**Background**

A wholesaler supplies reclining shampoo stations to salons and hairdressing schools. Its customers want to offer a long scalp soak without a stylist holding the spray throughout. They need a head bath: an attachment for the existing shampoo basin, in which the back of the client's head lies in warm water while more water runs over the hairline. Lathering stays handwork.

**Goals**

- A head 165 mm wide lies in at least 60 mm of water.
- 4 L/min reaches the hairline as one broad, quiet sheet, not as jets.
- The hairline lies about 160 mm crownward of the station's fixing axis and 280 mm above the basin's floor. It varies by 40 mm either way along the client. At least 60 mm stays free above it.
- One wet hand sets the pour, or moves it clear of the bath, with at most 30 N. It stays where it is left, soapy or not.
- The bath lifts out for disinfection without tools, empties while a head lies in it, and does not spill toward the neck.
- It serves 20 clients a day for five years.

**Constraints**

- Fixing: two lugs on the station, outer faces 272 mm apart, each with an M8 thread, on one axis 174 mm above the basin's flat floor.
- Supply: a shower hose with G1/2 nut (ISO 228), 1 to 3 bar, 38 to 40 °C, from a mixer with backflow protection. There is no electricity at the basin.
- Loads: 80 N in the bath, 200 N from the neck, and 100 N leaned on the top of the pouring device at either end of its travel.
- Size: at most 450 mm wide and 550 mm above the basin's floor; at most 3.5 kg dry.
- Shampoo, hair colour and salon disinfectant wet every surface.
- Volume: 2,000 a year. Works cost: at most 220 euros, with tooling spread over five years.

# The design

**Where the head lies, and what holds the unit**

I measure from a hinge axis that I place 115 mm above the basin's floor and 108 mm crownward of the station's screws. The average hairline is then 52 mm crownward of the axis, and the extremes are 12 and 92 mm.

The first choice is how to hold the unit. A base standing free on the basin's floor is easy to fit, but a 100 N lean at a height of 486 mm makes 49 N·m. A 28 N unit on a 300 mm base rights itself with only 4 N·m. So two steel hangers go to the lugs, and a suction foot stands 216 mm crownward of them. With the rated loads on, moments about the lugs give (80 × 143 + 200 × 19 + 28 × 138) / 216 = 88 N on the foot.

**An arch rather than a spout**

The pour has to move and must survive a lean. A single swan-neck from one side would be cheapest. In 12 × 1.5 mm tube, with a section modulus of 116 mm³, it sees 100 × 358 / 116 = 309 MPa at its root, and annealed 304 yields near 205 MPa. Two legs share the load and see 154 MPa. I therefore take an arch of that tube, hinged on both sides, with six bends of one radius, R22. The legs start 110.5 mm from the middle and bend out round the bath's rim, which makes the arch 392 mm wide.

The top bar lies 371 mm from the axis, so its upper side stands 492 mm over the basin's floor. The pouring head hangs from it on two welded stems. Upright, the outlet is 5 mm crownward of the axis, just past the nearest hairline. The farthest one needs about 24° of lean, since the tilted jet drifts some 22 mm toward the neck, and the head's lowest edge is then still about 70 mm above it. At 70° the outlet has passed the rim at the crown with about 22 mm to spare. Those are the two ends of travel.

**A hinge that stays where it is left**

Detents would fix a few positions, but hairlines vary continuously, so I use friction. The drive is the stylist's hand. The wet arch is about 1 kg at 0.2 m, which asks 1.9 N·m at its lowest. On each side a brass swivel block sits between two phenolic washers, pressed by three disc springs with about 740 N. Four faces at a mean radius of 10.6 mm give 4 × 740 × 0.0106 = 31 N·m times the friction coefficient: about 7 N·m wet (0.22) and 3 N·m soapy (0.10). Lifting the arch from its lowest place takes (7 + 1.9) / 0.371 = 24 N at the bar.

The lock nut clamps a cupped washer onto a shoulder of the spigot, so the springs' height is made, not adjusted. I estimate that 0.3 mm of wear still leaves 620 N.

A keyed washer turns on the spigot's 12 mm square, and its lug runs in a window of the hanger. A 100 N lean puts 100 × 0.371 / 2 = 18.6 N·m on each side, or about 1,200 N on each lug. That is roughly 100 MPa, flat on flat, steel on steel.

**Water through both legs**

An outside hose to the pouring head would swing through the stylist's working space, and feeding one leg only would leave stale water in the other. So the water divides. It passes a check valve with a 4 L/min regulator in the inlet, then a brass manifold, two 6 mm silicone hoses inside the base, the swivel blocks and both legs. Two O-rings seal each spigot on either side of its water groove. Between regulator and pouring head the narrowest bores are the 4 mm of the hose tails and swivel blocks, where 33 cm³/s runs at 2.7 m/s.

In the pouring head a chamber, a baffle and a screen calm the flow ahead of a slot 0.6 mm wide. The slot is 130 mm long at its lip and 119 mm at the trough's floor, so the water leaves at about 67 / 71 = 0.9 m/s. Hollow screws clamp a steel plate to the stems, and the ABS chamber is screwed to that plate. No plastic lies in the main clamp.

**The neck is the heavy load**

The bath is a translucent polypropylene bowl, 3 mm in the wall and 214 mm wide inside where lip and tub meet. Its rear rim is a flat seat for a foam cushion. Left to span the hangers by itself, that seat, with a section modulus of about 80 mm³ including its lip, would see 140 MPa, far beyond polypropylene. So a stainless tube, 10 × 2.5 mm, runs underneath. With 200 N spread over the middle 100 mm it sees 11,100 / 92 = 121 MPa.

The bowl simply rests: on this bar, on two pegs in notched cradles, and on a heel that stands on the manifold. Two overflows in the rear corners drop into the basin. Each takes 2 L/min over about 34 mm of sill, which needs some 7 mm of head, and the rim's lowest place is 17 mm above the sills. The silicone drain plug has a stem that a finger pushes up from below.

**Making 2,000 a year**

Five years are 10,000 sets, so a mould of 15,000 euros adds 1.50 euros to a piece. That settles moulding for the shells, base and bowl. The base is PP-GF30; the same walls in die-cast aluminium would weigh 2.4 times as much. Most moulded walls get 1° of draft and ribs 0.6°. Holes across the draw, for the cradles' sleeves and the housings' screws, are drilled in jigs. The outlet slot is sawn, because a 0.6 mm steel blade that long would not last in a mould.

The cost aim keeps flat steel pieces on the laser instead of press tools. It also makes spigots, swivel blocks, washers and springs the same on both sides. Standard screws, springs, O-rings, hose tails, hoses, valve cartridge and suction foot are bought.

**Putting it together and getting back in**

Spigots and stems are welded to the arch in a jig whose bushes keep both shanks in line; a fork on each square, to keep their flats parallel, has still to be added (4). The pouring head is built up on the stems. Each hinge is then stacked on its spigot, with block, cradle and hanger screwed together through steel posts. The feed hoses are crimped at the hinges before the frame comes up. Steel sleeves dowel the frame to the cradles, and the other hose ends are crimped in the open column. Then come the cover, the housings and the foot. For service, one screw releases a housing, which draws off outward and bares the brake nut.

**Against the brief**

- Head and depth: met, 214 mm inside for a head of 165, and about 75 mm of water, or 68 once the pour stops, against 60.
- Sheet at 4 L/min: missed by this sum, and to be tested once changed (3). Free edges of a 0.6 mm sheet draw in at about 0.5 m/s, so in 0.08 s of fall each may lose nearly 40 mm, which leaves about 50 of 130 mm. This is the pour's weak spot.
- Hairline range and free height: met, about 70 mm at the worst place against 60.
- Hand force and holding: 24 N of the 30 allowed, and 3 against 1.9 N·m when soapy, or 2.6 with worn washers; the friction values are to be tested.
- Lifting out and emptying: met; the bowl only rests, the catch to come (2) must open by hand, and the plug works from below.
- Spilling: met by calculation, with 10 mm in hand, and 6 mm if one overflow is blocked.
- Five years' duty, and resistance to colour and disinfectant: to be tested.
- Fixing and supply threads: met, M8 and G1/2. The hangers stand 272 mm apart, without play on the lugs, so the lugs' tolerance has to be asked of the buyer and the neck bar's length set to it.
- Supply at 1 to 3 bar: the hoses are rated for 6 and 10 bar. Whether 4 L/min still passes at 1 bar isn't shown; it has to be worked out from the regulator's curve and the losses behind it.
- 80 N in the bath: met at the pegs when new, about 5 MPa even if one peg took it all, where polypropylene yields near 30; creep is to be tested.
- 200 N from the neck: met in the saddle, with 121 MPa in the bar against 205 at yield; missed on the cushion's very edge, where a load behind the bar tips the bowl until its pegs bind. I took that in return for a bowl that lifts out without tools, but it could drop a client's neck (2).
- 100 N lean: missed. The legs hold only if both stops bear; one alone would bend its leg (4). Pushed toward the face, an empty unit also pulls on the foot with (100 × 312 − 28 × 138) / 216 = 127 N, which suction and the tightened M8 screws must hold. With the rated loads on, 144 − 88 = 56 N remains, and if the foot lets go, the pouring head tips onto the client (1). On the lowered arch the same lean presses the foot with 210 N more, about 300 N in all; the cover's rib and the frame's sleeve holes have to be worked out for that before release.
- Size: met, 392 mm wide of 450 and 492 mm high of 550.
- Mass: I budgeted 2.5 kg, and the pieces come to about 2.9 kg by estimate. That is inside the limit, but to be weighed.
- Works cost: not costed; a full sum with tooling has to be set against the 220 euros before release. The shared hinge pieces, laser-cut plates, moulded covers and lack of a pump serve it.

**Still to be changed**

The model below has none of this yet. 1 to 3 hold up its release; 4 must be settled before arches are welded.

1. Hangers: a second tab on each, besides the one to lift it by, must bear on the station and stop the unit turning toward the face; the place has to be measured there.
2. Bowl: a catch that snaps shut by itself and opens by hand must hold its heel down, against 200 × 24 / 207 = 23 N.
3. Outlet band: its ends must throw the water outward as fast as the edges draw in. Trial bands have to give the shape, which may cost more than sawing.
4. Stops: the jig needs its forks to set the spigots' squares parallel, but both stops bear only if the keyed washers and the hangers' windows match too, so the permissible error has to be worked out for all three together.

design.py (build123d, millimetres) builds the pieces and their assembly, and ends with product, the parts list, where each made piece names the folder of its shop programs. Its other words: bodies: what moves as one, the first standing still; joins: how the copies of a body hold; joints: a tree, each at 0 in the pose drawn; holds_by: the pair that keeps a setting, or hand, or load; stops: copies that meet at the end of a range; order: each copy with the way it comes from, and how far; show: about six seconds of the product at work; stands: false if it is held, hung or bolted down; mounted: what a wall, door or bench holds; part_of: the larger machine; carries: the load of its use; yearly: how many are made in a year; spec: the ratings, loads, sizes and flows of such a product; tools: tool points with their payload. Part 1 of 3:

FILE: design.py
"""Salon head bath: a soaking bowl on a U-shaped base that hangs in a shampoo station, and a swinging arch that carries water to a pouring head."""

import functools
import math
from bisect import bisect
from itertools import accumulate

from build123d import *


DRAFT = 1  # degrees, on moulded walls
RIB_DRAFT = 0.6  # on ribs, bosses and bores
LEAD_IN = 0.4
INSERT_MOUTH = 0.04  # a heat-set insert's tapered hole is this much wider at its mouth

# ---- Arch. Its own origin lies on the hinge axis; angles count from upright toward the crown.
HINGE_Z = 115
LEAN, HEAD_TILT = 10, 3  # the head hangs nearer to plumb than the arch stands
SWING_FACE, SWING_CROWN = 0, 70  # the arch stops upright, where the curtain still falls above the brows
TUBE_D, TUBE_WALL, BEND_R = 12, 1.5, 22
LEG_X, LEG_START, KNEE_Z = 110.5, 7, 39
ELBOW_X, ELBOW_Z = 194, 140
BAR_X, BAR_Z = 85.5, 371
ARCH_CORNERS = [(LEG_X, LEG_START), (LEG_X, KNEE_Z), (ELBOW_X, ELBOW_Z), (BAR_X, BAR_Z)]

# ---- Pouring head. Heights count from the top bar's centre line.
STEM_X, STEM_D, STEM_BORE, STEM_TOP, STEM_END = 21, 10.5, 5, -4, -45
STEM_GROOVE_Z, STEM_GROOVE_D, STEM_GROOVE_W, STEM_CORD = -30, 8, 2.7, 2  # the O-ring is squeezed 20%
STEM_PLAY = 0.4  # in the chamber and the pad: the stems are welded on
STEM_THREAD, STEM_PITCH, STEM_TAPPED, STEM_DRILLED = 8, 1, 10, 11.6
STEM_SCREW_L, STEM_SCREW_HEAD_D, STEM_SCREW_HEAD_H, STEM_SCREW_HEX = 11, 12, 3, 4  # 3 N m clamp the stem plate to the stem with 1900 N, steel on steel
STEM_SCREW_RELIEF_D, STEM_SCREW_RELIEF_W = 6.7, 2
STEM_PLATE_SIZE, STEM_PLATE_T = (57, 16.2, 4), 2.66  # the chamber's roof lies on it
STEM_PLATE_SCREWS, STEM_PLATE_PILOT, STEM_PLATE_BOSS_H = [(x, y) for x in (-9, 9) for y in (-4.2, 4.2)], 7.6, 9.4  # into blind bosses on the roof
HEAD_ROWS = [(-84, 82, 33), (-50, 70.5, 26), (-16, 58, 18)]  # height, half width, half depth
HEAD_FULL, HEAD_WALL, HEAD_EDGE_R = 3, 2.2, 2.5
CROWN_Z, CROWN_ALONG_R, CROWN_ACROSS_R = -19.5, 480, 70
SEAM_Z, LEDGE_T, LEDGE_OPENING = -82, 1.45, (73.5, 25.5)
SHELL_SCREWS = [(side * x, z) for x, z in ((47, -35), (62, -60)) for side in (-1, 1)]
SHELL_BOSS_D, SHELL_PILOT, SHELL_PILOT_DEPTHS, SHELL_SPIGOT = 5.8, 2.3, (15, 15, 17, 17), 0.8  # cored down to the wall
SHELL_WELL_D, SHELL_WELL_BORE, SHELL_WELL_FLOOR, SMALL_CLEARANCE_D = 9.4, 6, 2.6, 3.3
BADGE_Z, BADGE_FACE_Y, BADGE_TILT, BADGE_RECESS, BADGE_DEPTH = -54, -27, 12, (17, 19, 4.5), 2.2
BADGE_SIZE, BADGE_T, BADGE_BAR, BADGE_DOT_D = (14.5, 16, 3.5), 1.6, (6, 12, 0.6), 3.5
PAD_SIZE, PAD_TOP, PAD_BOTTOM, PAD_WALL, PAD_EDGE_R = (59, 17, 6), -15.5, -26, 1.6, 1.2
PAD_FLANGE, PAD_FLANGE_T, PAD_PLAY = 2, 2.5, 0.15
LUG_W, LUG_FRONT, LUG_VENT_D = 10, -15, 5  # its vent airs the shells
FLANGE_Z, FLANGE_T, FLANGE_SIZE = -80, 3, (77, 29)  # the chamber's flange locates the shells
DOME_SIZE, DOME_WALL, DOME_ROOF = (84, 22.4, 8), 2.2, 2.5
SOCKET_D, SOCKET_BORE = 15.4, STEM_D + STEM_PLAY
LIP_SIZE, LIP_WALL, LIP_Z = (132.4, 20.4), 1.2, -84.4
GUSSET_T, GUSSET_H, GUSSET_TOE, GUSSET_REACH, GUSSET_Y = 1.8, 22, 2, 69, 5  # they hold the flange's ends down on the gasket
BAFFLE_Z, BAFFLE_SIZE, BAFFLE_T, BAFFLE_SCREW_X = -55.5, (77, 15.6, 5), 0.91, 33.5
BAFFLE_HOLE_D = 3
BAFFLE_HOLES = [(side * x, y) for x in (6, 12, 28.5) for side in (-1, 1) for y in (-4, 4)] + [(0, -4), (0, 4)]
SCREEN_SIZE, SCREEN_T, SCREEN_SLOT, SCREEN_PITCH, SCREEN_SLOTS = (133.4, 21.4), 0.61, (12, 1.2), 4, 29
GASKET_T, GASKET_SQUEEZED, GASKET_W = 2, 1.6, 3.4  # 40 Shore A
SEAM_GAP, SHADOW_DEPTH = 0.25, 0.5  # under the shells, and the depth of the line between them
BAND_ROWS = [(-100, 78.5, 30), (SEAM_Z - SEAM_GAP, 81, 32.5)]
BAND_WALL, BAND_EDGE_R = 2.2, 1.5
TROUGH_SIZE, TROUGH_WALL, TROUGH_RIB_X, TROUGH_RIB = (134.4, 22.4), 1.9, (-48, -16, 16, 48), (1.3, 3)
BAND_SCREWS = [(x, y) for x in (-44, 0, 44) for y in (-18.5, 18.5)]
TOWER_D, TOWER_BORE, TOWER_FLOOR, TOWER_TIE_W, TIE_T = 9, 6, 2.5, 5.5, 1.3
WEEP_X, WEEP_Y, WEEP_SIZE = 22, 20.5, (5, 13.5, 1.5)  # from the trough to the wall, so that the band runs dry at every lean
M3_INSERT, M3_BOSS_D, M3_BOSS_H = (4, 5), 8, 8.5
SLOT_L, SLOT_W, SLOT_SAW_D, SLOT_SAW_DEPTH, DRIP_SIZE = 130, 0.6, 40, 4.2, (134, 4, 0.8)

SPIGOT_X, SPIGOT_HEAD_D, SPIGOT_HEAD_L = 102.5, 26, 17.5  # leaves 3.5 between the tube and the friction face, for a fillet weld of 2
SHANK_D, BEARING_D, SHANK_END = 15.92, 16, 136  # the square starts at the block's face, so that the keyed washer can follow thin or worn friction washers
SQUARE, SQUARE_END, GUIDE_D, GUIDE_END = 12, 140, 11.9, 145.3  # the square drives the keyed washer; the guide carries the discs, also while they are free, and its end is the nut's shoulder
GUIDE_LEAD_IN = 0.6  # for the keyed washer, the discs and the nut's washer
STUD_D, STUD_PITCH, STUD_THREAD_START, STUD_END = 8, 1, 146.7, 151
SPIGOT_BORE, SPIGOT_SOCKET_D, SPIGOT_CROSS_D = 6, TUBE_D + 0.2, 4.5
PLUG_L, PLUG_D, PLUG_SEAT_D, PLUG_SUNK = 2.5, 8.9, 9, 1.8  # it lies on the floor of a counterbore, whose mouth takes the weld's bead
SEAL_GROOVE_D, GROOVE_W, SEAL_OFFSET, WATER_GROOVE_D, WATER_GROOVE_W = 13.6, 2, 5, 12.5, 5  # O-rings 13.5 x 1.5, squeezed 20%
SEAL_RAMP, SEAL_RAMP_L, RELIEF_W, PORT_D = 30, 1.1, 6, 4  # the O-rings ride in on ramps, and pass the port in a V-groove that keeps them off its edge
FRICTION_T, FRICTION_BORE = 1, 16.3
BLOCK_X, BLOCK_T = SPIGOT_X + SPIGOT_HEAD_L + FRICTION_T, 15
PORT_X = BLOCK_X + BLOCK_T / 2
SPIGOT_BORE_DEPTH = PORT_X - SPIGOT_X + SPIGOT_CROSS_D / 2 + 0.5
BLOCK_RING_R, BLOCK_LOBE_R, BLOCK_PORT_R, BLOCK_PORT_W, BLOCK_PORT_DEPTH = 14.5, 5.5, 22, 17, 10.5
BLOCK_CORNER_R, BLOCK_SOLE, BLOCK_SOLE_W, SOLE_SCREW_Y, SOLE_TAPPED, SOLE_DRILLED = 2, -23.9, 8, 2, 8.6, 10.2  # one screw from below holds the housing
KEYED_T, KEYED_PLAY, THIN_NUT_H = 3.42, 0.05, 4
NUT_WASHER_D, NUT_WASHER_BORE, NUT_WASHER_FLOOR, NUT_WASHER_RECESS_D, NUT_WASHER_RECESS = 16, 8.4, 1.6, 12.1, 1.5  # cupped, to reach over the guide's end
STOP_ANGLE, STOP_HALF, STOP_R, STOP_PLAY, STOP_CORNER_R = 135, 16, 18.2, 0.3, (0.5, 0.8)  # the keyed washer's lug, counted from the arch; it runs in a window of the hanger
# Three discs DIN 2093 B 25 in series, each 1.6 high when free, press with 740 N once the nut is on its shoulder (620 to 840 N within 0.3 of stack).
# The four friction faces then hold 7 N m wet and 3.2 soapy; the wet arch asks 1.9 at the most.
DISC_OD, DISC_ID, DISC_T, DISCS = 25, 12.2, 0.9, 3
KEYED_X = BLOCK_X + BLOCK_T + FRICTION_T
DISC_X = KEYED_X + KEYED_T
DISC_FITTED_H = (GUIDE_END - NUT_WASHER_RECESS - DISC_X) / DISCS
POST_R, POST_D, POST_PIN_D, POST_PIN_PLAY, POST_PIN_L, POST_HOLE = 19, 9, 7, 0.03, 11.5, 7.1
M4_CLEARANCE, M4_TAP_DRILL, M4_WASHER = 4.3, 3.3, (9, 4.3, 0.8)
POST_ANGLES = [106, 234, -54]  # clear of the tube's swing and of the hanger's window
HOUSING_X, HOUSING_L, HOUSING_R, HOUSING_WALL, HOUSING_EDGE_R = 104, 50.5, 28, 2.5, 3
HOUSING_TOP, HOUSING_SOLE, HOUSING_BLEND_R = 24, -27, 8
HOUSING_SLOT_L, HOUSING_SLOT_PLAY, HOUSING_NOTCH = 14.5, 1.2, (19, 33)
HOUSING_BOSS_D, HOUSING_BOSS_BORE, ARM_PLAY, TONGUE_PLAY = 8.2, 4.4, 0.5, 0.25
CRADLE_X, CRADLE_T, CRADLE_DEPTH, CRADLE_RIM, CRADLE_FRONT, CRADLE_TOE = 103.5, 3, 7, 2.2, -53, -47
CRADLE_DISH, CRADLE_RAMP = 2, (3.5, 6)  # room for the spigot's head, and a lead-in for the bowl's fin
CRADLE_SCREWS_S, CRADLE_SCREWS_V, CRADLE_PAD_D = (35, 61), -2, 10.4
SLEEVE, SLEEVE_HOLE = (6, 4.3, 8), 6.1  # steel sleeves dowel each cradle to the frame, and take the screws' load off the plastic
NUT_PLATE_T, NUT_PLATE_W, NUT_LUG, NUT_PLAY, NUT_RIB = 4.76, 11, (6, 11), 0.2, (12, 1.9)

# ---- Hangers. They tie the hinges to the shampoo station, and carry the neck bar.
HANGER_X, HANGER_T, HANGER_RING_R, HANGER_LOBE_R, HANGER_BORE = BLOCK_X + BLOCK_T, 4.76, 18.5, 5, SPIGOT_HEAD_D + 0.6
HANGER_BELLY_R = 22.8  # round the stop's window
ARM_RISE, ARM_L, ARM_W, HANGER_HEAD_W, HANGER_BLEND_R = 15, 64, 16, 18, 4
TAB_START, TAB_W, TAB_TIP_W, TAB_DROP, TAB_BEND_R, TAB_REACH = 46, 24, 14, 10, 6, 26  # the tab to lift it by: along the arm, and down from its middle to the bend
MOUNT_Y, MOUNT_Z, MOUNT_HOLE = 108, 174, 8.6  # M8, into the lugs of the station's neck rest
NECK_BAR_D, NECK_BAR_Y, NECK_BAR_HOLE = 10, 90, 6.4  # under the cushion
NECK_BAR_BORE, NECK_BAR_THREAD, NECK_BAR_PITCH, NECK_BAR_TAPPED = 5, 6, 1, 13  # tube 10 x 2.5

# ---- Base
RAMP_ANGLE, RAMP_R, RAMP_Z = 48, 90, 51  # the frame's centre line, seen from the side
FRAME_TOP, FRAME_RIM, FRAME_SOLE, FRAME_WALL, FRAME_EDGE_R = 14, -11.5, -14, 2.6, 7  # from that line
FRAME_OUTER, FRAME_INNER = (138, -131, 88), (103.5, -103, 60)  # half width, front, corner radius
FRAME_END_GAP = 0.3  # round the housings
COLUMN_Y, COLUMN_SIZE, COLUMN_BLEND_R, DECK_Z = -113, (84, 48), 5, 92
DECK_SLOT, DECK_LIP = (37, 18), (1.5, 2.5)
COVER_BOSS_INSET, COVER_BOSS_D, COVER_PILOT, COVER_PAD_D, COVER_WELL_D, COVER_HOLE = 8.7, 7, 2.8, 10.6, 7, 3.8
COVER_BOSS_ANGLES, COVER_WELL_FLOOR = (10, 45, 77), 2.2
FOOT_Y, FOOT_D, FOOT_H, FOOT_STUD_L, FOOT_BOSS_Z, FOOT_BOSS_D = -108, 74, 22, 20, 30, 17.6
M8_INSERT, FOOT_STUD_HOLE = (9.7, 12.7), 8.4  # the mouth of the tapered hole that a heat-set insert M8 asks, and its length; it stops on a shoulder
FOOT_RIB_L, FOOT_RIB_T, FOOT_RIB_H = 104, 2.2, 12  # leads the foot's load to the cover's screws
CAP_ROOF = [(-88, 109), (-113, 127.5), (-140, 131)]  # y, z
CAP_DRAFT, CAP_WALL, CAP_EDGE_R, CAP_SHOULDER_Z, CAP_HUMP_W = 3, 2.5, 3, 110, 45
CAP_SCREW_X, CAP_WELL_D, CAP_WELL_Z = 28.5, 8, 106
CAP_TRAY_RIM, CAP_TRAY_DEPTH, CAP_TRAY_X, CAP_TRAY_CORNER_R = 4.5, 0.8, 23, 1.5  # a shallow recess in each shoulder, round its well
HEEL_SLOT_Y, HEEL_SLOT = -117, (34, 10.5, 0.8)
COVER_DRAIN_D, COVER_DRAINS = 4, [(-22, -101), (22, -101)]
INLET_Z = 110
MANIFOLD_W, MANIFOLD_FRONT, MANIFOLD_REAR, MANIFOLD_H, MANIFOLD_BEVEL = 38, -131, -104, 29, 6
MANIFOLD_PORT_X, MANIFOLD_PORT_DEPTH, MANIFOLD_SCREW, MANIFOLD_TAPPED, MANIFOLD_DRILLED = 9, 20, (14.5, -126.5), 10.6, 12.5
INLET_THREAD, INLET_PITCH, INLET_THREAD_L, INLET_DRILLED, INLET_TAPPED = 16, 1.5, 12, 20, 14.3  # a stud end as long as that of DIN 3852, set with sealant
INLET_NECK_D, INLET_NECK_L, INLET_SEAT_D, INLET_SEAT_L, INLET_HEX = 14, 3, 17.2, 2.6, 8
INLET_D, INLET_BODY_L, INLET_PLAY = 23, 13, 0.3
G12_D, G12_PITCH, G12_L, G12_RELIEF = 20.955, 1.814, 12, (18.4, 3)  # G1/2, ISO 228, for the basin's shower hose
CARTRIDGE_D, CARTRIDGE_L = 14, 18
TAIL_D, TAIL_PITCH, TAIL_L, TAIL_TAPPED, TAIL_HEX, TAIL_HEX_H, TAIL_BARB_L = 10, 1, 8, 9, 14, 5, 20
TAIL_RING_D, TAIL_RING_BORE, TAIL_RING_T = 13.5, 10.2, 1  # copper, DIN 7603
FEED_OD, FEED_ID = 10, 6  # thick in the wall, so that it stays round in the column's bend
HOSE_OD, HOSE_ID, HOSE_NUT_D, HOSE_NUT_L, HOSE_FLANGE_T, HOSE_FERRULE = 12.5, 8, 26, 15, 1.5, (15, 12)
HOSE_COLLAR = (18, 1.5)  # at the ferrule's end
HOSE_WASHER, HOSE_WASHER_T = (18.5, 9, 2), 1.7  # as sold, and its thickness when squeezed
HOSE_CORNERS = [(0, -189, INLET_Z), (10, -202, 76), (9, -207, 42), (-1, -201, 15), *((x, y, HOSE_OD / 2) for x, y in ((-5, -183), (6, -160), (28, -140), (75, -120)))]
HOSE_FAR_END = (135, -114, 13.5)  # goes on the basin's mixer
FEED_CORNERS = [(51, -123, 45), (84, -115, 48), (115, -88, 53)]

# ---- Bowl. Its own origin lies in the rim's plane, over the hinge axis.
RIM_Z, RIM_RISE, BOWL_WALL, BOWL_FULL = 197, 3.5, 3, (2.1, 2.5)
BOWL_LIP = [(0, 135, -228, 74, -22), (-2, 134.8, -227.8, 73.8, -22), (-20, 109, -196, 71, -28)]  # height, half width, front, rear, widest place
BOWL_TUB = [BOWL_LIP[-1], (-34, 101, -184, 65, -31), (-52, 93, -155, 55, -33), (-70, 82, -116, 40, -34), (-84, 65, -88, 21, -35), (-92, 43, -69, 1, -35), (-95, 22, -54, -16, -35)]
PEG_Y, PEG_Z, PEG_D, PEG_CORE_D, PEG_END, PEG_PLAY, NOTCH_LEAN = -38, 114, 11, 5.5, 112, 0.15, 8  # the pegs are cored from their ends
FIN_X, FIN_T, FIN_W, FIN_DROP, FIN_BEVEL, WEB_T = 95.5, 2.8, 17, 12, (1.8, 5), 2.2
HEEL_W, HEEL_T, HEEL_BEVEL = 32, 3, (4, 6)
SEAT_W, SEAT_FRONT, SEAT_REAR, SEAT_CORNER_R, SEAT_LIP = 236, 20, 104, 8, (216, 2.5, 11)  # a flat seat for the neck, 33 wide in the middle; its lip stiffens it and holds the cushion
SPOUT_X, SPOUT_Y, SPOUT_TURN, SPOUT_BORE, SPOUT_WALL = 80, 44, 42, (34, 12), 2  # an overflow in each rear corner
SPOUT_TOP, SPOUT_SILL, SPOUT_END = -6, -19, -48  # at 4 L/min the water stands 6 over the sills and 11 under the rim's lowest place
SUMP_D, SUMP_DEPTH, SUMP_WALL = 24, 8, 2.4
GRID_T, GRID_SPOKES, GRID_SPOKE_W, GRID_HUB_D, GRID_BORE = 2.5, 6, 1.6, 12, 8.3  # 250 mm2 pass 10 L/min from a full bowl; the hub guides the plug
STOPPER_L, STOPPER_WALL, STOPPER_SQUEEZE, STOPPER_BRIM, STOPPER_LIFT = 5, 1.5, 0.3, (29, 2.2), 10
STOPPER_STEM_D, STOPPER_SWELL_D, STOPPER_RAMP, STOPPER_KNOB = 8, 8.8, 1, (10.4, 2, 8)  # the knob: across, its straight and its whole length
CUSHION_ROWS = [(0, 55, 114, 18), (20, 54, 114, 21), (40, 52, 114, 30), (62, 46, 114, 41), (85, 37, 114, 35), (105, 25, 113, 20), (117, 20, 112, 12),
                (123, 20, 110, 8)]  # x, front, rear, top: a saddle of R70 for the neck between two bolsters
CUSHION_FULL = (2.8, 3)  # below and above its waist
CUSHION_SOLE, CUSHION_WAIST, CUSHION_GRIP, CUSHION_SKIRT_Z = -17, -3, 0.7, -9  # its inner skirt ends over the water
CUSHION_BEAD_L, CUSHION_BEAD_PITCH, CUSHION_BEADS = 22, 80, 3

UP = (Align.CENTER, Align.CENTER, Align.MIN)
DOWN = (Align.CENTER, Align.CENTER, Align.MAX)
SIDES = (-1, 1)


def sin(degrees):
    return math.sin(math.radians(degrees))


def cos(degrees):
    return math.cos(math.radians(degrees))


def tan(degrees):
    return math.tan(math.radians(degrees))


def dial(angle, radius):
    """A place round the hinge axis as (y, z); the angle counts from upright toward the crown."""
    return (-radius * sin(angle), radius * cos(angle))


def level(z):
    return Plane.XY.offset(z)


def drafted(tip_d, length, draft=RIB_DRAFT, down=False, mode=Mode.ADD):
    """A round boss or cored hole with its tip at the current places; it widens upward, or downward."""
    tip, root = tip_d / 2, tip_d / 2 + length * tan(draft)
    Cone(*((root, tip) if down else (tip, root)), length, align=DOWN if down else UP, mode=mode)


def cored(mouth_d, depth, down=False, mode=Mode.SUBTRACT):
    """A moulded hole with its mouth at the current places; it narrows upward, or downward."""
    mouth, floor = mouth_d / 2, mouth_d / 2 - depth * tan(RIB_DRAFT)
    Cone(*((floor, mouth) if down else (mouth, floor)), depth, align=DOWN if down else UP, mode=mode)


def turned(*profile, mode=Mode.ADD):
    """Revolves (radius, z) corners about Z."""
    with BuildSketch(Plane.XZ) as section:
        Polygon(*profile, align=None)
    revolve(section.sketch, Axis.Z, mode=mode)


def drilled_hole(d, depth):
    """Cut at the current places toward +Z, with the drill's point beyond its depth."""
    with BuildPart(mode=Mode.PRIVATE) as bit:
        turned((0, 0), (d / 2, 0), (d / 2, depth), (0, depth + d / 2 * tan(31)))
    add(bit.part, mode=Mode.SUBTRACT)


def oval(z, half, front, rear, mid, fullness, lean=0):
    """A level section, widest at y = mid. fullness (front, rear): 2 is an ellipse, 3 is full. lean is the draft from that line."""
    edges = []
    for reach, power in zip((front - mid, rear - mid), fullness):
        inward = tan(lean) * abs(reach)
        turns = [k * math.pi / 400 for k in range(401)]
        rises = [math.sin(t) ** (2 / power) if 0 < k < 400 else 0 for k, t in enumerate(turns)]
        fine = [Vector((half - inward * r) * math.copysign(abs(math.cos(t)) ** (2 / power), math.cos(t)), mid + reach * r, z) for t, r in zip(turns, rises)]
        run = [0, *accumulate((b - a).length for a, b in zip(fine, fine[1:]))]
        spots = [(bisect(run, s := run[-1] * k / 16) - 1, s) for k in range(1, 16)]
        points = [fine[0], *(fine[i] + (fine[i + 1] - fine[i]) * ((s - run[i]) / (run[i + 1] - run[i])) for i, s in spots), fine[-1]]
        ways = [Vector(-inward, way * reach, 0).normalized() * (run[-1] / 16) for way in (1, -1)]
        edges.append(Edge.make_spline(points, ways, parameters=list(range(17)), scale=False))
    return Face(Wire(edges))


def head_oval(z, half, depth, lean=1.5):
    return oval(z, half, -depth, depth, 0, (HEAD_FULL, HEAD_FULL), lean)


# ================================================================ arch

def make_arch():
    corners = [(-x, 0, z) for x, z in ARCH_CORNERS] + [(x, 0, z) for x, z in reversed(ARCH_CORNERS)]
    with BuildPart() as arch:
        with BuildLine():
            FilletPolyline(*corners, radius=BEND_R)
        with BuildSketch(Plane(corners[0])):
            Circle(TUBE_D / 2)
            Circle(TUBE_D / 2 - TUBE_WALL, mode=Mode.SUBTRACT)
        sweep()
        with Locations((-STEM_X, 0, BAR_Z), (STEM_X, 0, BAR_Z)):  # water holes to the stems
            Cylinder(STEM_BORE / 2, TUBE_D, rotation=(-HEAD_TILT, 0, 0), align=DOWN, mode=Mode.SUBTRACT)
    return arch.part


def make_stem():
    r, groove, bore, thread = STEM_D / 2, STEM_GROOVE_D / 2, STEM_BORE / 2, STEM_THREAD / 2
    core, low, high = thread - STEM_PITCH / 2, STEM_GROOVE_Z - STEM_GROOVE_W / 2, STEM_GROOVE_Z + STEM_GROOVE_W / 2
    tapped, drilled = STEM_END + STEM_TAPPED, STEM_END + STEM_DRILLED
    with BuildPart() as stem:
        turned((bore, STEM_TOP), (r, STEM_TOP), (r, high), (groove, high), (groove, low), (r, low), (r, STEM_END + LEAD_IN), (r - LEAD_IN, STEM_END),
               (thread, STEM_END), (thread, tapped), (core, tapped), (core, drilled), (bore, drilled + (core - bore) * tan(31)))
        Cylinder(TUBE_D / 2, 2 * STEM_D, rotation=(0, 90, 0), mode=Mode.SUBTRACT)  # coped to the top bar
    return stem.part


def make_stem_screw():
    r, head, relief = STEM_THREAD / 2, STEM_SCREW_HEAD_D / 2, STEM_SCREW_RELIEF_D / 2
    with BuildPart() as screw:
        turned((0, STEM_SCREW_HEAD_H), (head, STEM_SCREW_HEAD_H), (head, 0), (relief, 0), (relief, -STEM_SCREW_RELIEF_W), (r, -STEM_SCREW_RELIEF_W),
               (r, 0.7 - STEM_SCREW_L), (r - 0.7, -STEM_SCREW_L), (0, -STEM_SCREW_L))
        with BuildSketch():  # the key's hexagon is the waterway too
            RegularPolygon(STEM_SCREW_HEX / 2, 6, major_radius=False)
        extrude(amount=STEM_SCREW_L, both=True, mode=Mode.SUBTRACT)
    return screw.part


def make_stem_plate():
    """The hollow screws clamp it to the ends of both stems, and the chamber is screwed onto it."""
    with BuildPart() as plate:
        with BuildSketch():
            RectangleRounded(*STEM_PLATE_SIZE)
            with Locations((-STEM_X, 0), (STEM_X, 0)):
                Circle((STEM_THREAD + STEM_PLAY) / 2, mode=Mode.SUBTRACT)
            with Locations(*STEM_PLATE_SCREWS):
                Circle(SMALL_CLEARANCE_D / 2, mode=Mode.SUBTRACT)
        extrude(amount=STEM_PLATE_T)
    return plate.part


def make_spigot():
    """Axis Z, from the inboard face outward; the tube's socket faces +Y."""
    head, shank, guide, stud, seat = SPIGOT_HEAD_D / 2, SHANK_D / 2, GUIDE_D / 2, STUD_D / 2, PLUG_SEAT_D / 2
    port, flats, step, shoulder, end = (x - SPIGOT_X for x in (PORT_X, SHANK_END, SQUARE_END, GUIDE_END, STUD_END))
    with BuildPart() as spigot:
        turned((0, PLUG_SUNK + PLUG_L), (seat, PLUG_SUNK + PLUG_L), (seat, LEAD_IN), (seat + LEAD_IN, 0), (head - LEAD_IN, 0), (head, LEAD_IN), (head, SPIGOT_HEAD_L),
               (shank, SPIGOT_HEAD_L), (shank, step - LEAD_IN), (shank - LEAD_IN, step), (guide, step), (guide, shoulder - GUIDE_LEAD_IN), (guide - GUIDE_LEAD_IN, shoulder),
               (stud, shoulder), (stud, end - 0.8), (stud - 0.8, end), (0, end))
        for z, d, width in ((port - SEAL_OFFSET, SEAL_GROOVE_D, GROOVE_W), (port, WATER_GROOVE_D, WATER_GROOVE_W), (port + SEAL_OFFSET, SEAL_GROOVE_D, GROOVE_W)):
            with BuildSketch(level(z)):
                Circle(head)
                Circle(d / 2, mode=Mode.SUBTRACT)
            extrude(amount=width / 2, both=True, mode=Mode.SUBTRACT)
        drilled_hole(SPIGOT_BORE, SPIGOT_BORE_DEPTH)
        with Locations(Plane((0, LEG_START, LEG_X - SPIGOT_X), z_dir=(0, 1, 0))):
            Cylinder(SPIGOT_SOCKET_D / 2, head, align=UP, mode=Mode.SUBTRACT)
            Cylinder(SPIGOT_CROSS_D / 2, LEG_START, align=DOWN, mode=Mode.SUBTRACT)
        with Locations(Plane((0, 0, port), z_dir=(0, 1, 0))):  # through one wall only: the shank carries the stop's torque
            Cylinder(SPIGOT_CROSS_D / 2, head, align=UP, mode=Mode.SUBTRACT)
        with BuildSketch(level(flats)):  # the square for the keyed washer
            Circle(head)
            Rectangle(SQUARE, SQUARE, mode=Mode.SUBTRACT)
        extrude(amount=step - flats, mode=Mode.SUBTRACT)
    return spigot.part


def make_spigot_plug():
    with BuildPart() as plug:
        Cylinder(PLUG_D / 2, PLUG_L, align=UP)
        chamfer(plug.edges().sort_by(Axis.Z)[-1], LEAD_IN)
    return plug.part


# ================================================================ pouring head

@functools.cache
def head_body(inset):
    """The tapered, crowned head, less a wall of that thickness."""
    with BuildPart() as crown:
        radius, reach = CROWN_ACROSS_R - inset, HEAD_ROWS[0][1] + 5
        with BuildSketch(Plane.XZ.shift_origin((0, 0, CROWN_Z - CROWN_ACROSS_R))):
            with BuildLine():
                end = radius - reach ** 2 / (2 * CROWN_ALONG_R)
                ThreePointArc((-reach, -end), (0, -radius), (reach, -end))
                Polyline((reach, -end), (reach, 0), (-reach, 0), (-reach, -end))
            make_face()
        revolve(axis=Axis((0, 0, CROWN_Z - CROWN_ACROSS_R), (1, 0, 0)))
    with BuildPart() as body:
        loft([head_oval(z, half - inset * 1.06, depth - inset * 1.02) for z, half, depth in HEAD_ROWS])
        add(crown.part, mode=Mode.INTERSECT)
    return body.part


def over_seam(lift):
    """All that lies over the shell's lower edge, which rises to the front for draft."""
    with BuildPart() as space:
        with BuildSketch(Plane.YZ):
            z, run = SEAM_Z + lift, 50
            Polygon((run, z - run * tan(RIB_DRAFT)), (run, 0), (-run, 0), (-run, z + run * tan(RIB_DRAFT)), align=None)
        extrude(amount=100, both=True)
    return space.part


def pad_plan(inset, lug=True):
    """The pad seen from above, with the round nose of its lug toward the crown."""
    (width, depth, corner), nose = PAD_SIZE, LUG_W / 2 - inset
    with BuildSketch(level(PAD_BOTTOM)) as plan:
        RectangleRounded(width - 2 * inset, depth - 2 * inset, corner - inset)
        if lug:
            with BuildLine():
                y, root = LUG_FRONT + LUG_W / 2, nose + 0.3
                Polyline((-nose, y), (-root, 0), (root, 0), (nose, y))
                TangentArc((nose, y), (-nose, y), tangent=(nose - root, y))
            make_face()
    return plan.sketch


def pad_window(lug):
    with BuildPart() as window:
        extrude(pad_plan(-PAD_PLAY, lug).moved(Pos(0, 0, 1)), amount=PAD_TOP - PAD_BOTTOM, dir=(0, 0, 1))
    return window.part


def ledge_opening():
    with BuildPart() as opening:
        extrude(head_oval(SEAM_Z - 3, *LEDGE_OPENING), amount=7, dir=(0, 0, 1))
    return opening.part


def half_shell(inside):
    """The half of the head toward -Y, with those bosses inside it."""
    with BuildPart() as room:
        add(head_body(HEAD_WALL))
        add(over_seam(LEDGE_T), mode=Mode.INTERSECT)
        add(inside, mode=Mode.SUBTRACT)
    with BuildPart() as shadow_line:
        Box(3 * HEAD_ROWS[0][1], 2 * SEAM_GAP, -2 * SEAM_Z, align=DOWN)
        add(head_body(SHADOW_DEPTH), mode=Mode.SUBTRACT)
    with BuildPart() as shell:
        add(head_body(0))
        split(bisect_by=Plane.XZ)
        fillet(max((e for e in shell.edges() if e.center().Y < -1), key=lambda e: e.center().Z), HEAD_EDGE_R)
        add(shadow_line.part, mode=Mode.SUBTRACT)
        add(over_seam(0), mode=Mode.INTERSECT)
        add(room.part, mode=Mode.SUBTRACT)
        add(ledge_opening(), mode=Mode.SUBTRACT)
    return shell.part


def shell_screw_planes(y):
    return [Plane((x, y, z), x_dir=(1, 0, 0), z_dir=(0, -1, 0)) for x, z in SHELL_SCREWS]


def badge_plane(depth):
    """Parallel to the head's front at the badge, that deep under it."""
    return Plane((0, BADGE_FACE_Y, BADGE_Z), x_dir=(1, 0, 0), z_dir=(0, -cos(BADGE_TILT), sin(BADGE_TILT))).offset(-depth)


def badge_recess(margin, depth, taper):
    with BuildPart() as recess:
        with BuildSketch(Plane((0, BADGE_FACE_Y - 4, BADGE_Z), x_dir=(1, 0, 0), z_dir=(0, 1, 0))):
            RectangleRounded(BADGE_RECESS[0] + 2 * margin, BADGE_RECESS[1] + 2 * margin, BADGE_RECESS[2] + margin)
        extrude(amount=13, taper=taper)
        split(bisect_by=badge_plane(depth))
    return recess.part


def make_front_shell():
    with BuildPart() as inside:
        with Locations(*shell_screw_planes(0)):
            drafted(SHELL_BOSS_D, 32)
        add(badge_recess(HEAD_WALL, BADGE_DEPTH + HEAD_WALL - 0.2, 2))
    with BuildPart() as shell:
        add(half_shell(inside.part))
        with Locations(*shell_screw_planes(SHELL_SPIGOT)):  # the bosses' tips locate the rear shell
            Cylinder(SHELL_BOSS_D / 2, SHELL_SPIGOT, align=UP)
        for plane, depth in zip(shell_screw_planes(SHELL_SPIGOT), SHELL_PILOT_DEPTHS):
            with Locations(plane):
                cored(SHELL_PILOT, depth + SHELL_SPIGOT)
        add(badge_recess(0.2, BADGE_DEPTH, 2), mode=Mode.SUBTRACT)
        add(pad_window(lug=True), mode=Mode.SUBTRACT)
    return shell.part


def make_rear_shell():
    # Built facing -Y like the front shell
    with BuildPart() as inside:
        with Locations(*shell_screw_planes(0)):
            drafted(SHELL_WELL_D, 32)
    with BuildPart() as shell:
        add(half_shell(inside.part))
        with Locations(*shell_screw_planes(-SHELL_WELL_FLOOR)):
            drafted(SHELL_WELL_BORE, 32, mode=Mode.SUBTRACT)
        with Locations(*shell_screw_planes(0)):
            Cylinder(SHELL_BOSS_D / 2 + 0.2, SHELL_SPIGOT, align=UP, mode=Mode.SUBTRACT)
            Cylinder(SMALL_CLEARANCE_D / 2, SHELL_WELL_FLOOR, align=UP, mode=Mode.SUBTRACT)
        add(pad_window(lug=False), mode=Mode.SUBTRACT)
    return shell.part


def make_front_insert():
    with BuildPart() as insert:
        with BuildSketch():
            RectangleRounded(*BADGE_SIZE)
        extrude(amount=BADGE_T, taper=5)
        with BuildSketch(level(BADGE_T)):
            SlotOverall(BADGE_BAR[1], BADGE_BAR[0], rotation=90)
        extrude(amount=BADGE_BAR[2], taper=20)
        with Locations((0, 0, BADGE_T - BADGE_BAR[2])):
            drafted(BADGE_DOT_D, BADGE_T, draft=5, mode=Mode.SUBTRACT)
    return insert.part


def make_top_pad():
    width, depth, corner = PAD_SIZE
    with BuildPart() as pad:
        extrude(pad_plan(0), amount=PAD_TOP - PAD_BOTTOM, taper=DRAFT)
        fillet(pad.faces().sort_by(Axis.Z)[-1].edges(), PAD_EDGE_R)
        with BuildSketch(level(PAD_BOTTOM)):  # lies under the shells' top
            RectangleRounded(width + 2 * PAD_FLANGE, depth + 2 * PAD_FLANGE, corner + PAD_FLANGE)
        extrude(amount=PAD_FLANGE_T, taper=DRAFT)
        extrude(pad_plan(PAD_WALL), amount=PAD_TOP - PAD_BOTTOM - PAD_WALL, taper=DRAFT, mode=Mode.SUBTRACT)
        with Locations((-STEM_X, 0, PAD_TOP), (STEM_X, 0, PAD_TOP)):
            Hole((STEM_D + STEM_PLAY) / 2)
        with Locations((0, LUG_FRONT + LUG_W / 2, PAD_TOP)):
            Hole(LUG_VENT_D / 2)
    return pad.part


def make_chamber():
    # The calming chamber's lid
    width, depth, corner = DOME_SIZE
    stems = [(-STEM_X, 0), (STEM_X, 0)]
    deck, roof = FLANGE_Z + FLANGE_T, STEM_END + DOME_ROOF
    with BuildPart() as gussets:
        with BuildSketch(level(deck)):
            with Locations((0, -GUSSET_Y), (0, GUSSET_Y)):
                Rectangle(2 * GUSSET_REACH, GUSSET_T)
        extrude(amount=GUSSET_H, taper=RIB_DRAFT)
        for side in (-1, 1):
            split(bisect_by=Plane((side * GUSSET_REACH, 0, deck + GUSSET_TOE), z_dir=(side * (GUSSET_TOE - GUSSET_H), 0, width / 2 - 2 - GUSSET_REACH)))
    with BuildPart() as chamber:
        extrude(head_oval(FLANGE_Z, *FLANGE_SIZE), amount=FLANGE_T, dir=(0, 0, 1))
        with BuildSketch(level(FLANGE_Z)):
            RectangleRounded(width, depth, corner)
        extrude(amount=roof - FLANGE_Z, taper=DRAFT)
        add(gussets.part)
        with Locations(*[(x, y, FLANGE_Z + M3_BOSS_H) for x, y in BAND_SCREWS]):
            drafted(M3_BOSS_D, M3_BOSS_H - 1, down=True)
        with Locations(*[(x, y, PAD_BOTTOM) for x, y in stems]):
            drafted(SOCKET_D, PAD_BOTTOM - roof, down=True)
        with Locations(*[(x, y, STEM_END + STEM_PLATE_BOSS_H) for x, y in STEM_PLATE_SCREWS]):
            drafted(SHELL_BOSS_D, STEM_PLATE_BOSS_H - DOME_ROOF, down=True)
        with BuildSketch(level(FLANGE_Z)):
            RectangleRounded(width - 2 * DOME_WALL, depth - 2 * DOME_WALL, corner - DOME_WALL)
        extrude(amount=STEM_END - FLANGE_Z, taper=DRAFT, mode=Mode.SUBTRACT)
        with BuildSketch(level(LIP_Z)):  # locates the gasket and holds the screen down
            SlotOverall(LIP_SIZE[0] - 0.1, LIP_SIZE[1] - 0.1)
        with BuildSketch(level(FLANGE_Z)):
            SlotOverall(*LIP_SIZE)
        loft(ruled=True)
        with BuildSketch(level(LIP_Z)):
            SlotOverall(LIP_SIZE[0] - 2 * LIP_WALL + 0.2, LIP_SIZE[1] - 2 * LIP_WALL + 0.2)
        extrude(amount=FLANGE_Z - LIP_Z, taper=DRAFT, mode=Mode.SUBTRACT)
        with Locations((-BAFFLE_SCREW_X, 0, BAFFLE_Z), (BAFFLE_SCREW_X, 0, BAFFLE_Z)):
            drafted(SHELL_BOSS_D, STEM_END - BAFFLE_Z)
            cored(SHELL_PILOT, STEM_END - BAFFLE_Z + 0.5)
        with Locations(*[(x, y, STEM_END) for x, y in STEM_PLATE_SCREWS]):
            cored(SHELL_PILOT, STEM_PLATE_PILOT)
        with Locations(*[(x, y, STEM_END) for x, y in stems]):  # the stems pass through the roof, down to their plate
            drafted(SOCKET_BORE, PAD_BOTTOM - STEM_END, mode=Mode.SUBTRACT)
        with Locations(*[(x, y, PAD_BOTTOM - 1) for x, y in stems]):  # lead-in for the O-rings
            drafted(SOCKET_BORE, 1, draft=30, mode=Mode.SUBTRACT)
        with Locations(*[(x, y, FLANGE_Z) for x, y in BAND_SCREWS]):
            cored(M3_INSERT[0] + INSERT_MOUTH, M3_INSERT[1] + 1.5)
    return chamber.part


def make_baffle():
    with BuildPart() as baffle:
        with BuildSketch():
            RectangleRounded(*BAFFLE_SIZE)
            with Locations(*BAFFLE_HOLES):
                Circle(BAFFLE_HOLE_D / 2, mode=Mode.SUBTRACT)
            with Locations((-BAFFLE_SCREW_X, 0), (BAFFLE_SCREW_X, 0)):
                Circle(SMALL_CLEARANCE_D / 2, mode=Mode.SUBTRACT)
        extrude(amount=BAFFLE_T)
    return baffle.part


def make_screen():
    with BuildPart() as screen:
        with BuildSketch():
            SlotOverall(*SCREEN_SIZE)
            with GridLocations(SCREEN_PITCH, 0, SCREEN_SLOTS, 1):
                SlotOverall(*SCREEN_SLOT, rotation=90, mode=Mode.SUBTRACT)
        extrude(amount=SCREEN_T)
    return screen.part


def make_gasket():
    with BuildPart() as gasket:
        with BuildSketch():
            SlotOverall(LIP_SIZE[0] + 2 * GASKET_W + 0.2, LIP_SIZE[1] + 2 * GASKET_W + 0.2)
            SlotOverall(LIP_SIZE[0] + 0.2, LIP_SIZE[1] + 0.2, mode=Mode.SUBTRACT)
        extrude(amount=GASKET_T)
    return gasket.part


def slot_saw_path():
    """Half the travel of the slitting saw's centre, and its height."""
    radius, face = SLOT_SAW_D / 2, BAND_ROWS[0][0] - DRIP_SIZE[2]
    return SLOT_L / 2 - math.sqrt(radius ** 2 - (radius - SLOT_SAW_DEPTH) ** 2), face + SLOT_SAW_DEPTH - radius


def weeps(margin=0):
    """Four slots through the band's floor, outside the trough."""
    (width, length, corner), sole = WEEP_SIZE, BAND_ROWS[0][0]
    with BuildPart() as slots:
        with BuildSketch(level(sole)):
            with GridLocations(2 * WEEP_X, 2 * WEEP_Y, 2, 2):
                RectangleRounded(width + 2 * margin, length + 2 * margin, corner + margin)
        extrude(amount=BAND_WALL)
    return slots.part


def make_outlet_band(slotted=True):
    (sole, *low), (top, *high) = BAND_ROWS
    floor, brim = sole + BAND_WALL, FLANGE_Z - GASKET_SQUEEZED
    spread = 2 * (brim - floor) * tan(RIB_DRAFT)
    with BuildPart() as band:
        loft([head_oval(*row, lean=0) for row in BAND_ROWS])
        fillet(band.faces().sort_by(Axis.Z)[0].edges(), BAND_EDGE_R)
        rate = [(b - a) / (top - sole) for a, b in zip(low, high)]
        loft([head_oval(z, *(a + k * (z - sole) - BAND_WALL for a, k in zip(low, rate)), lean=0) for z in (floor, top + 1)], mode=Mode.SUBTRACT)
        with BuildSketch(level(floor)):
            SlotOverall(*(size + 2 * TROUGH_WALL + spread for size in TROUGH_SIZE))
        extrude(amount=brim - floor, taper=RIB_DRAFT)
        with Locations(*[(x, y, FLANGE_Z) for x, y in BAND_SCREWS]):  # the towers limit the gasket's squeeze
            drafted(TOWER_D, FLANGE_Z - floor, down=True)
        with BuildSketch(level(floor)):
            with Locations(*{(x, 0) for x, _ in BAND_SCREWS}):
                Rectangle(TOWER_TIE_W, 2 * BAND_SCREWS[1][1])
        extrude(amount=top - floor, taper=RIB_DRAFT)
        with BuildPart(mode=Mode.SUBTRACT):
            with BuildSketch(Plane((0, 0, brim), z_dir=(0, 0, -1))):
                SlotOverall(*TROUGH_SIZE)
            extrude(amount=brim - floor, taper=RIB_DRAFT)
            with BuildSketch(level(floor)):  # ribs that carry the screen
                with Locations(*[(x, side * TROUGH_SIZE[1] / 2) for x in TROUGH_RIB_X for side in (-1, 1)]):
                    Rectangle(TROUGH_RIB[0] + 0.2, 2 * TROUGH_RIB[1])
            extrude(amount=LIP_Z - SCREEN_T - floor, taper=RIB_DRAFT, mode=Mode.SUBTRACT)
        with Locations(*[(x, y, FLANGE_Z - TOWER_FLOOR) for x, y in BAND_SCREWS]):
            drafted(TOWER_BORE, FLANGE_Z - sole, down=True, mode=Mode.SUBTRACT)
            Cylinder(SMALL_CLEARANCE_D / 2, TOWER_FLOOR, align=UP, mode=Mode.SUBTRACT)
        with BuildSketch(Plane((0, 0, sole), z_dir=(0, 0, -1))):  # drip edge
            SlotOverall(*DRIP_SIZE[:2])
        extrude(amount=DRIP_SIZE[2], taper=30)
        add(weeps(), mode=Mode.SUBTRACT)
        if slotted:
            travel, centre = slot_saw_path()
            with BuildSketch(Plane.XZ):
                with Locations((0, centre)):
                    SlotCenterToCenter(2 * travel, SLOT_SAW_D)
            extrude(amount=SLOT_W / 2, both=True, mode=Mode.SUBTRACT)
    return band.part


# ================================================================ hinge: X and Y of these pieces lie along the product's y and z

PORT_ANGLE = 90 + RAMP_ANGLE
POSTS = [dial(angle, POST_R) for angle in POST_ANGLES]


def block_outline():
    """The corners of the swivel block, counter-clockwise, and the radius at each."""
    r = BLOCK_CORNER_R
    (py, pz), (sy, sz) = dial(PORT_ANGLE, BLOCK_PORT_R - r), dial(PORT_ANGLE + 90, BLOCK_PORT_W / 2 - r)
    corners = [(py - sy, pz - sz), (py + sy, pz + sz), *((SOLE_SCREW_Y + side * BLOCK_SOLE_W / 2, BLOCK_SOLE + r) for side in SIDES)]
    return [((0, 0), BLOCK_RING_R), (POSTS[0], BLOCK_LOBE_R), *((corner, r) for corner in corners), (POSTS[1], BLOCK_LOBE_R), (POSTS[2], BLOCK_LOBE_R)]


def belt(circles):
    """Where a belt round these circles meets and leaves each: (centre, radius, arrival, departure)."""
    normals = []
    for (a, ra), (b, rb) in zip(circles, circles[1:] + circles[:1]):
        angle = math.atan2(b[1] - a[1], b[0] - a[0]) - math.acos((ra - rb) / math.dist(a, b))
        normals.append((math.cos(angle), math.sin(angle)))
    return [(c, r, *((c[0] + r * n[0], c[1] + r * n[1]) for n in (normals[k - 1], normals[k]))) for k, (c, r) in enumerate(circles)]


def wrapped(circles):
    """The face inside a belt round these circles."""
    wraps = belt(circles)
    with BuildSketch() as face:
        with BuildLine():
            for (_, radius, arrival, departure), following in zip(wraps, wraps[1:] + wraps[:1]):
                RadiusArc(arrival, departure, -radius)
                Line(departure, following[2])
        make_face()
    return face.sketch


RELIEF_R = BEARING_D / 2 + RELIEF_W / 2 * tan(SEAL_RAMP)


def make_swivel_block():
    y, z = dial(PORT_ANGLE, 1)
    bore, mouth, middle = BEARING_D / 2, BEARING_D / 2 + SEAL_RAMP_L * tan(SEAL_RAMP), BLOCK_T / 2
    with BuildPart() as block:
        with BuildSketch():
            add(wrapped(block_outline()))
            with Locations(*POSTS):
                Circle(POST_PIN_D / 2, mode=Mode.SUBTRACT)
        extrude(amount=BLOCK_T)
        turned((0, 0), (mouth, 0), (bore, SEAL_RAMP_L), (bore, middle - RELIEF_W / 2), (RELIEF_R, middle), (bore, middle + RELIEF_W / 2), (bore, BLOCK_T - SEAL_RAMP_L),
               (mouth, BLOCK_T), (0, BLOCK_T), mode=Mode.SUBTRACT)
        with Locations(Plane((y * BLOCK_PORT_R, z * BLOCK_PORT_R, middle), z_dir=(-y, -z, 0))):
            Cylinder(TAIL_D / 2, TAIL_TAPPED, align=UP, mode=Mode.SUBTRACT)
            drilled_hole(TAIL_D - TAIL_PITCH, BLOCK_PORT_DEPTH)
            Cylinder(PORT_D / 2, BLOCK_PORT_R, align=UP, mode=Mode.SUBTRACT)
        with Locations(Plane((SOLE_SCREW_Y, BLOCK_SOLE, middle), z_dir=(0, 1, 0))):  # M4
            Cylinder(2, SOLE_TAPPED, align=UP, mode=Mode.SUBTRACT)
            drilled_hole(M4_TAP_DRILL, SOLE_DRILLED)
    return block.part


POST_X = CRADLE_X - CRADLE_DISH - CRADLE_T
POST_L = BLOCK_X - POST_X


def make_post():
    """Stands in the swivel block by its pin. Its foot goes right through the cradle, so that the screw bears on steel."""
    bore, body, pin, end = M4_CLEARANCE / 2, POST_D / 2, (POST_PIN_D - POST_PIN_PLAY) / 2, POST_L + POST_PIN_L
    with BuildPart() as post:
        turned((bore, 0), (pin - LEAD_IN, 0), (pin, LEAD_IN), (pin, CRADLE_T), (body, CRADLE_T), (body, POST_L), (pin, POST_L), (pin, end - LEAD_IN), (pin - LEAD_IN, end), (bore, end))
    return post.part


def ring(outer_d, inner_d, thickness):
    with BuildPart() as washer:
        with BuildSketch():
            Circle(outer_d / 2)
            Circle(inner_d / 2, mode=Mode.SUBTRACT)
        extrude(amount=thickness)
    return washer.part


def make_friction_washer():
    return ring(SPIGOT_HEAD_D, FRICTION_BORE, FRICTION_T)


def lugged_disc(radius, reach, start, end, root_r, tip_r):
    """A disc with a sector that stands out to reach, between two angles round the hinge axis."""
    with BuildSketch() as plan:
        with BuildLine():
            ThreePointArc(*(dial(angle, reach) for angle in (start, (start + end) / 2, end)))
            ThreePointArc(*(dial(angle, radius) for angle in (end, (start + end) / 2 + 180, start)))
            for angle in (start, end):
                Line(dial(angle, radius), dial(angle, reach))
        make_face()
        for r, corner in ((reach, tip_r), (radius, root_r)):
            fillet([min(plan.vertices(), key=lambda v: math.dist((v.X, v.Y), dial(angle, r))) for angle in (start, end)], corner)
    return plan.sketch


def make_keyed_washer():
    """Turns with the spigot on its square. Its lug meets the ends of the hanger's window, flat on flat: these are the arch's stops."""
    with BuildPart() as washer:
        with BuildSketch():
            add(lugged_disc(SPIGOT_HEAD_D / 2, STOP_R, STOP_ANGLE - STOP_HALF, STOP_ANGLE + STOP_HALF, *STOP_CORNER_R))
            Rectangle(SQUARE + KEYED_PLAY, SQUARE + KEYED_PLAY, mode=Mode.SUBTRACT)
        extrude(amount=KEYED_T)
    return washer.part


def make_nut_washer():
    """The nut clamps its floor to the spigot's shoulder; its rim reaches over the guide and presses the discs."""
    with BuildPart() as washer:
        with BuildSketch():
            Circle(NUT_WASHER_D / 2)
            Circle(NUT_WASHER_BORE / 2, mode=Mode.SUBTRACT)
        extrude(amount=NUT_WASHER_RECESS + NUT_WASHER_FLOOR)
        Cylinder(NUT_WASHER_RECESS_D / 2, NUT_WASHER_RECESS, align=UP, mode=Mode.SUBTRACT)
    return washer.part


BOWL_PLACE = Location((0, 0, RIM_Z), (-RIM_RISE, 0, 0))
NECK_BAR = (BOWL_PLACE * Pos(0, NECK_BAR_Y, -BOWL_WALL - NECK_BAR_D / 2)).position
HANGER_HOLES = [((NECK_BAR.Y, NECK_BAR.Z - HINGE_Z), NECK_BAR_HOLE), ((MOUNT_Y, MOUNT_Z - HINGE_Z), MOUNT_HOLE)]
ARM_ANGLE, ARM_PLACE = ARM_RISE - 90, Rot(0, 0, ARM_RISE)

def hanger_plan():
    """A ring on the swivel block with the window for the stop, and a crooked arm whose head takes the neck bar and the station's screw."""
    bar, mount = (Vector(place) for place, _ in HANGER_HOLES)
    knee, lobes = Vector(dial(ARM_ANGLE, ARM_L)), [(place, HANGER_LOBE_R) for place in POSTS]
    window = STOP_ANGLE - STOP_HALF + SWING_FACE, STOP_ANGLE + STOP_HALF + SWING_CROWN
    with BuildSketch() as plan:
        add(wrapped([((0, 0), HANGER_RING_R), lobes[0], ((0, 0), HANGER_BELLY_R), *lobes[1:]]))
        SlotCenterPoint(knee / 2, knee, ARM_W)
        SlotCenterPoint((knee + bar) / 2, bar, ARM_W)
        SlotCenterPoint((bar + mount) / 2, mount, HANGER_HEAD_W)
        offset(amount=HANGER_BLEND_R)
        offset(amount=-HANGER_BLEND_R)  # out and in again rounds the inside corners
        with Locations(ARM_PLACE * Pos(TAB_START, 0)):
            Rectangle(TAB_W, TAB_DROP, align=(Align.MIN, Align.MAX))
        add(lugged_disc(HANGER_BORE / 2, STOP_R + STOP_PLAY, *window, *reversed(STOP_CORNER_R)), mode=Mode.SUBTRACT)
        for place, d in HANGER_HOLES:
            with Locations(place):
                Circle(d / 2, mode=Mode.SUBTRACT)
    return plan.sketch


def tab_plan():
    """The tab beyond its bend, from the root toward -Y."""
    r = TAB_TIP_W / 2
    with BuildSketch() as plan:
        with BuildLine():
            flank = Line((TAB_START, 0), (TAB_START, r - TAB_REACH))
            tip = JernArc(flank @ 1, flank % 1, r, 155)
            Polyline(tip @ 1, (TAB_START + TAB_W, 0), flank @ 0)
        make_face()
    return plan.sketch


@functools.cache
def make_right_hanger():
    outside = TAB_BEND_R + HANGER_T
    with BuildPart() as tab:
        with BuildSketch(Plane((TAB_START, -TAB_DROP, outside), x_dir=(0, 1, 0), z_dir=(1, 0, 0))):
            Circle(outside)
            Circle(TAB_BEND_R, mode=Mode.SUBTRACT)
            Rectangle(outside, outside, align=(Align.MAX, Align.MAX), mode=Mode.INTERSECT)
        extrude(amount=TAB_W)
        with BuildSketch(Plane((0, -TAB_DROP - outside, outside), x_dir=(1, 0, 0), z_dir=(0, 1, 0))):
            add(tab_plan())
        extrude(amount=HANGER_T)
    with BuildPart() as hanger:
        extrude(hanger_plan(), amount=HANGER_T)
        with Locations(ARM_PLACE):
            add(tab.part)
        with Locations(*POSTS):  # M4
            Cylinder(2, HANGER_T, align=UP, mode=Mode.SUBTRACT)
    return hanger.part


def make_left_hanger():
    with BuildPart() as hanger:
        add(make_right_hanger())
        mirror(about=Plane.XY, mode=Mode.REPLACE)
    return hanger.part


def make_neck_bar():
    """Lies under the bowl's seat, and takes the neck's load to the hangers. Its origin is its middle."""
    with BuildPart() as bar:
        Cylinder(NECK_BAR_D / 2, 2 * HANGER_X)
        chamfer(bar.edges().filter_by(GeomType.CIRCLE), LEAD_IN)
        Hole(NECK_BAR_BORE / 2)
        with Locations(*[Plane((0, 0, side * HANGER_X), z_dir=(0, 0, -side)) for side in SIDES]):
            Cylinder(NECK_BAR_THREAD / 2, NECK_BAR_TAPPED, align=UP, mode=Mode.SUBTRACT)
    return bar.part


def housing_plan(inset):
    with BuildSketch() as plan:
        Circle(HOUSING_R - inset)
        with Locations((0, (HOUSING_TOP + HOUSING_SOLE) / 2)):
            Rectangle(3 * HOUSING_R, HOUSING_TOP - HOUSING_SOLE - 2 * inset, mode=Mode.INTERSECT)
        fillet([v for v in plan.vertices() if abs(v.Y) > HOUSING_TOP / 2], HOUSING_BLEND_R - inset)
    return plan.sketch


def housing_drum(inset, length):
    """The drum with its flat top and sole, narrowing outward."""
    with BuildPart() as drum:
        extrude(housing_plan(inset), amount=length, taper=DRAFT)
        fillet(drum.faces().sort_by(Axis.Z)[-1].edges(), HOUSING_EDGE_R - inset)
    return drum.part


def arm_slot(width, length):
    """Through the drum's wall, where the hanger's arm leaves it; that wide at its end."""
    with BuildPart() as slot:
        with BuildSketch():
            with Locations(dial(ARM_ANGLE, HOUSING_R - 1)):
                Rectangle(width + 2 * length * tan(DRAFT), 12, rotation=ARM_ANGLE)
        extrude(amount=length, taper=DRAFT)
    return slot.part


def housing_openings():
    """The slot in which the tube swings, the notch for the hose tail, and the slot for the hanger."""
    half, inner, outer = TUBE_D / 2 + HOUSING_SLOT_PLAY, HOUSING_TOP - 8, HOUSING_R + 6
    with BuildPart() as slot:
        with BuildSketch():
            ends = [Vector(dial(angle, r)) + Vector(dial(angle + turn, half)) for angle, turn in ((SWING_FACE, -90), (SWING_CROWN, 90)) for r in (inner, outer)]
            middle = (SWING_FACE + SWING_CROWN) / 2
            Polygon(ends[0], ends[1], dial(middle, 1.5 * outer), ends[3], ends[2], align=None)
        extrude(amount=HOUSING_SLOT_L, taper=DRAFT)
        top = slot.faces().sort_by(Axis.Z)[-1].edges()
        fillet([e for e in top if abs(e.length - (outer - inner)) < 2], half - 1)
    with BuildPart() as notch:
        with BuildSketch():
            with Locations(dial(PORT_ANGLE, HOUSING_R - 1)):
                Rectangle(HOUSING_NOTCH[0], 12, rotation=PORT_ANGLE)
        extrude(amount=HOUSING_NOTCH[1], taper=DRAFT)
    return [slot.part, notch.part, arm_slot(ARM_W + 2 * ARM_PLAY, HANGER_X + HANGER_T + ARM_PLAY - HOUSING_X)]


SOLE_SCREW = Vector(SOLE_SCREW_Y, HOUSING_SOLE + (PORT_X - HOUSING_X) * tan(DRAFT), PORT_X - HOUSING_X)


@functools.cache
def make_right_housing(drilled=True):
    seat, roof = HANGER_X + HANGER_T - HOUSING_X, HOUSING_L - HOUSING_WALL
    with BuildPart() as housing:
        add(housing_drum(0, HOUSING_L))
        with BuildPart(mode=Mode.SUBTRACT):
            add(housing_drum(HOUSING_WALL, roof))
            with Locations(*[(y, z, seat) for y, z in POSTS]):  # these bosses stand on the hanger, over the screws' tips
                drafted(HOUSING_BOSS_D, roof - seat, mode=Mode.SUBTRACT)
            with BuildSketch(Plane((0, 0, roof), x_dir=(-1, 0, 0), z_dir=(0, 0, -1))):
                for angle in POST_ANGLES:
                    with Locations(dial(-angle, HOUSING_R - 3.5)):
                        Rectangle(TIE_T + 0.5, 6, rotation=-angle)
            extrude(amount=roof - seat - 1, taper=RIB_DRAFT, mode=Mode.SUBTRACT)
        with Locations(*[(y, z, seat) for y, z in POSTS]):
            cored(HOUSING_BOSS_BORE, roof - seat)
        add(housing_openings(), mode=Mode.SUBTRACT)
        if drilled:
            with Locations(Plane(SOLE_SCREW, z_dir=(0, 1, 0))):
                Cylinder(M4_CLEARANCE / 2, 3 * HOUSING_WALL, mode=Mode.SUBTRACT)
    return housing.part


def make_left_housing(drilled=True):
    with BuildPart() as housing:
        add(make_right_housing(drilled))
        mirror(about=Plane.XY, mode=Mode.REPLACE)
    return housing.part


RAMP_STRAIGHT = (HINGE_Z - RAMP_Z) / sin(RAMP_ANGLE) - RAMP_R * tan(RAMP_ANGLE / 2)
RAMP_FLAT_Y = -RAMP_STRAIGHT * cos(RAMP_ANGLE) - RAMP_R * sin(RAMP_ANGLE)
RAMP_END = RAMP_STRAIGHT + RAMP_R * math.radians(RAMP_ANGLE)
FRAME_BASE_Z = RAMP_Z + FRAME_SOLE


def ramp(s, v=0):
    """(y, z) at s along the frame's centre line from the hinge axis, and v above that line."""
    if s <= RAMP_STRAIGHT:
        return (-s * cos(RAMP_ANGLE) - v * sin(RAMP_ANGLE), HINGE_Z - s * sin(RAMP_ANGLE) + v * cos(RAMP_ANGLE))
    angle = math.degrees(max(RAMP_END - s, 0) / RAMP_R)
    return (RAMP_FLAT_Y + (RAMP_R - v) * sin(angle) - max(s - RAMP_END, 0), RAMP_Z + RAMP_R - (RAMP_R - v) * cos(angle))


def ramp_height(y, v=0):
    knee_y, knee_z = ramp(RAMP_STRAIGHT, v)
    if y > knee_y:
        return knee_z + (y - knee_y) * tan(RAMP_ANGLE)
    return RAMP_Z + RAMP_R - math.sqrt((RAMP_R - v) ** 2 - max(y - RAMP_FLAT_Y, 0) ** 2)


CRADLE_SCREWS = [ramp(s, CRADLE_SCREWS_V) for s in CRADLE_SCREWS_S]


def inner_wall_x(z):
    """The frame's inboard face, which leans by its draft."""
    return FRAME_INNER[0] + (z - FRAME_BASE_Z) * tan(DRAFT)
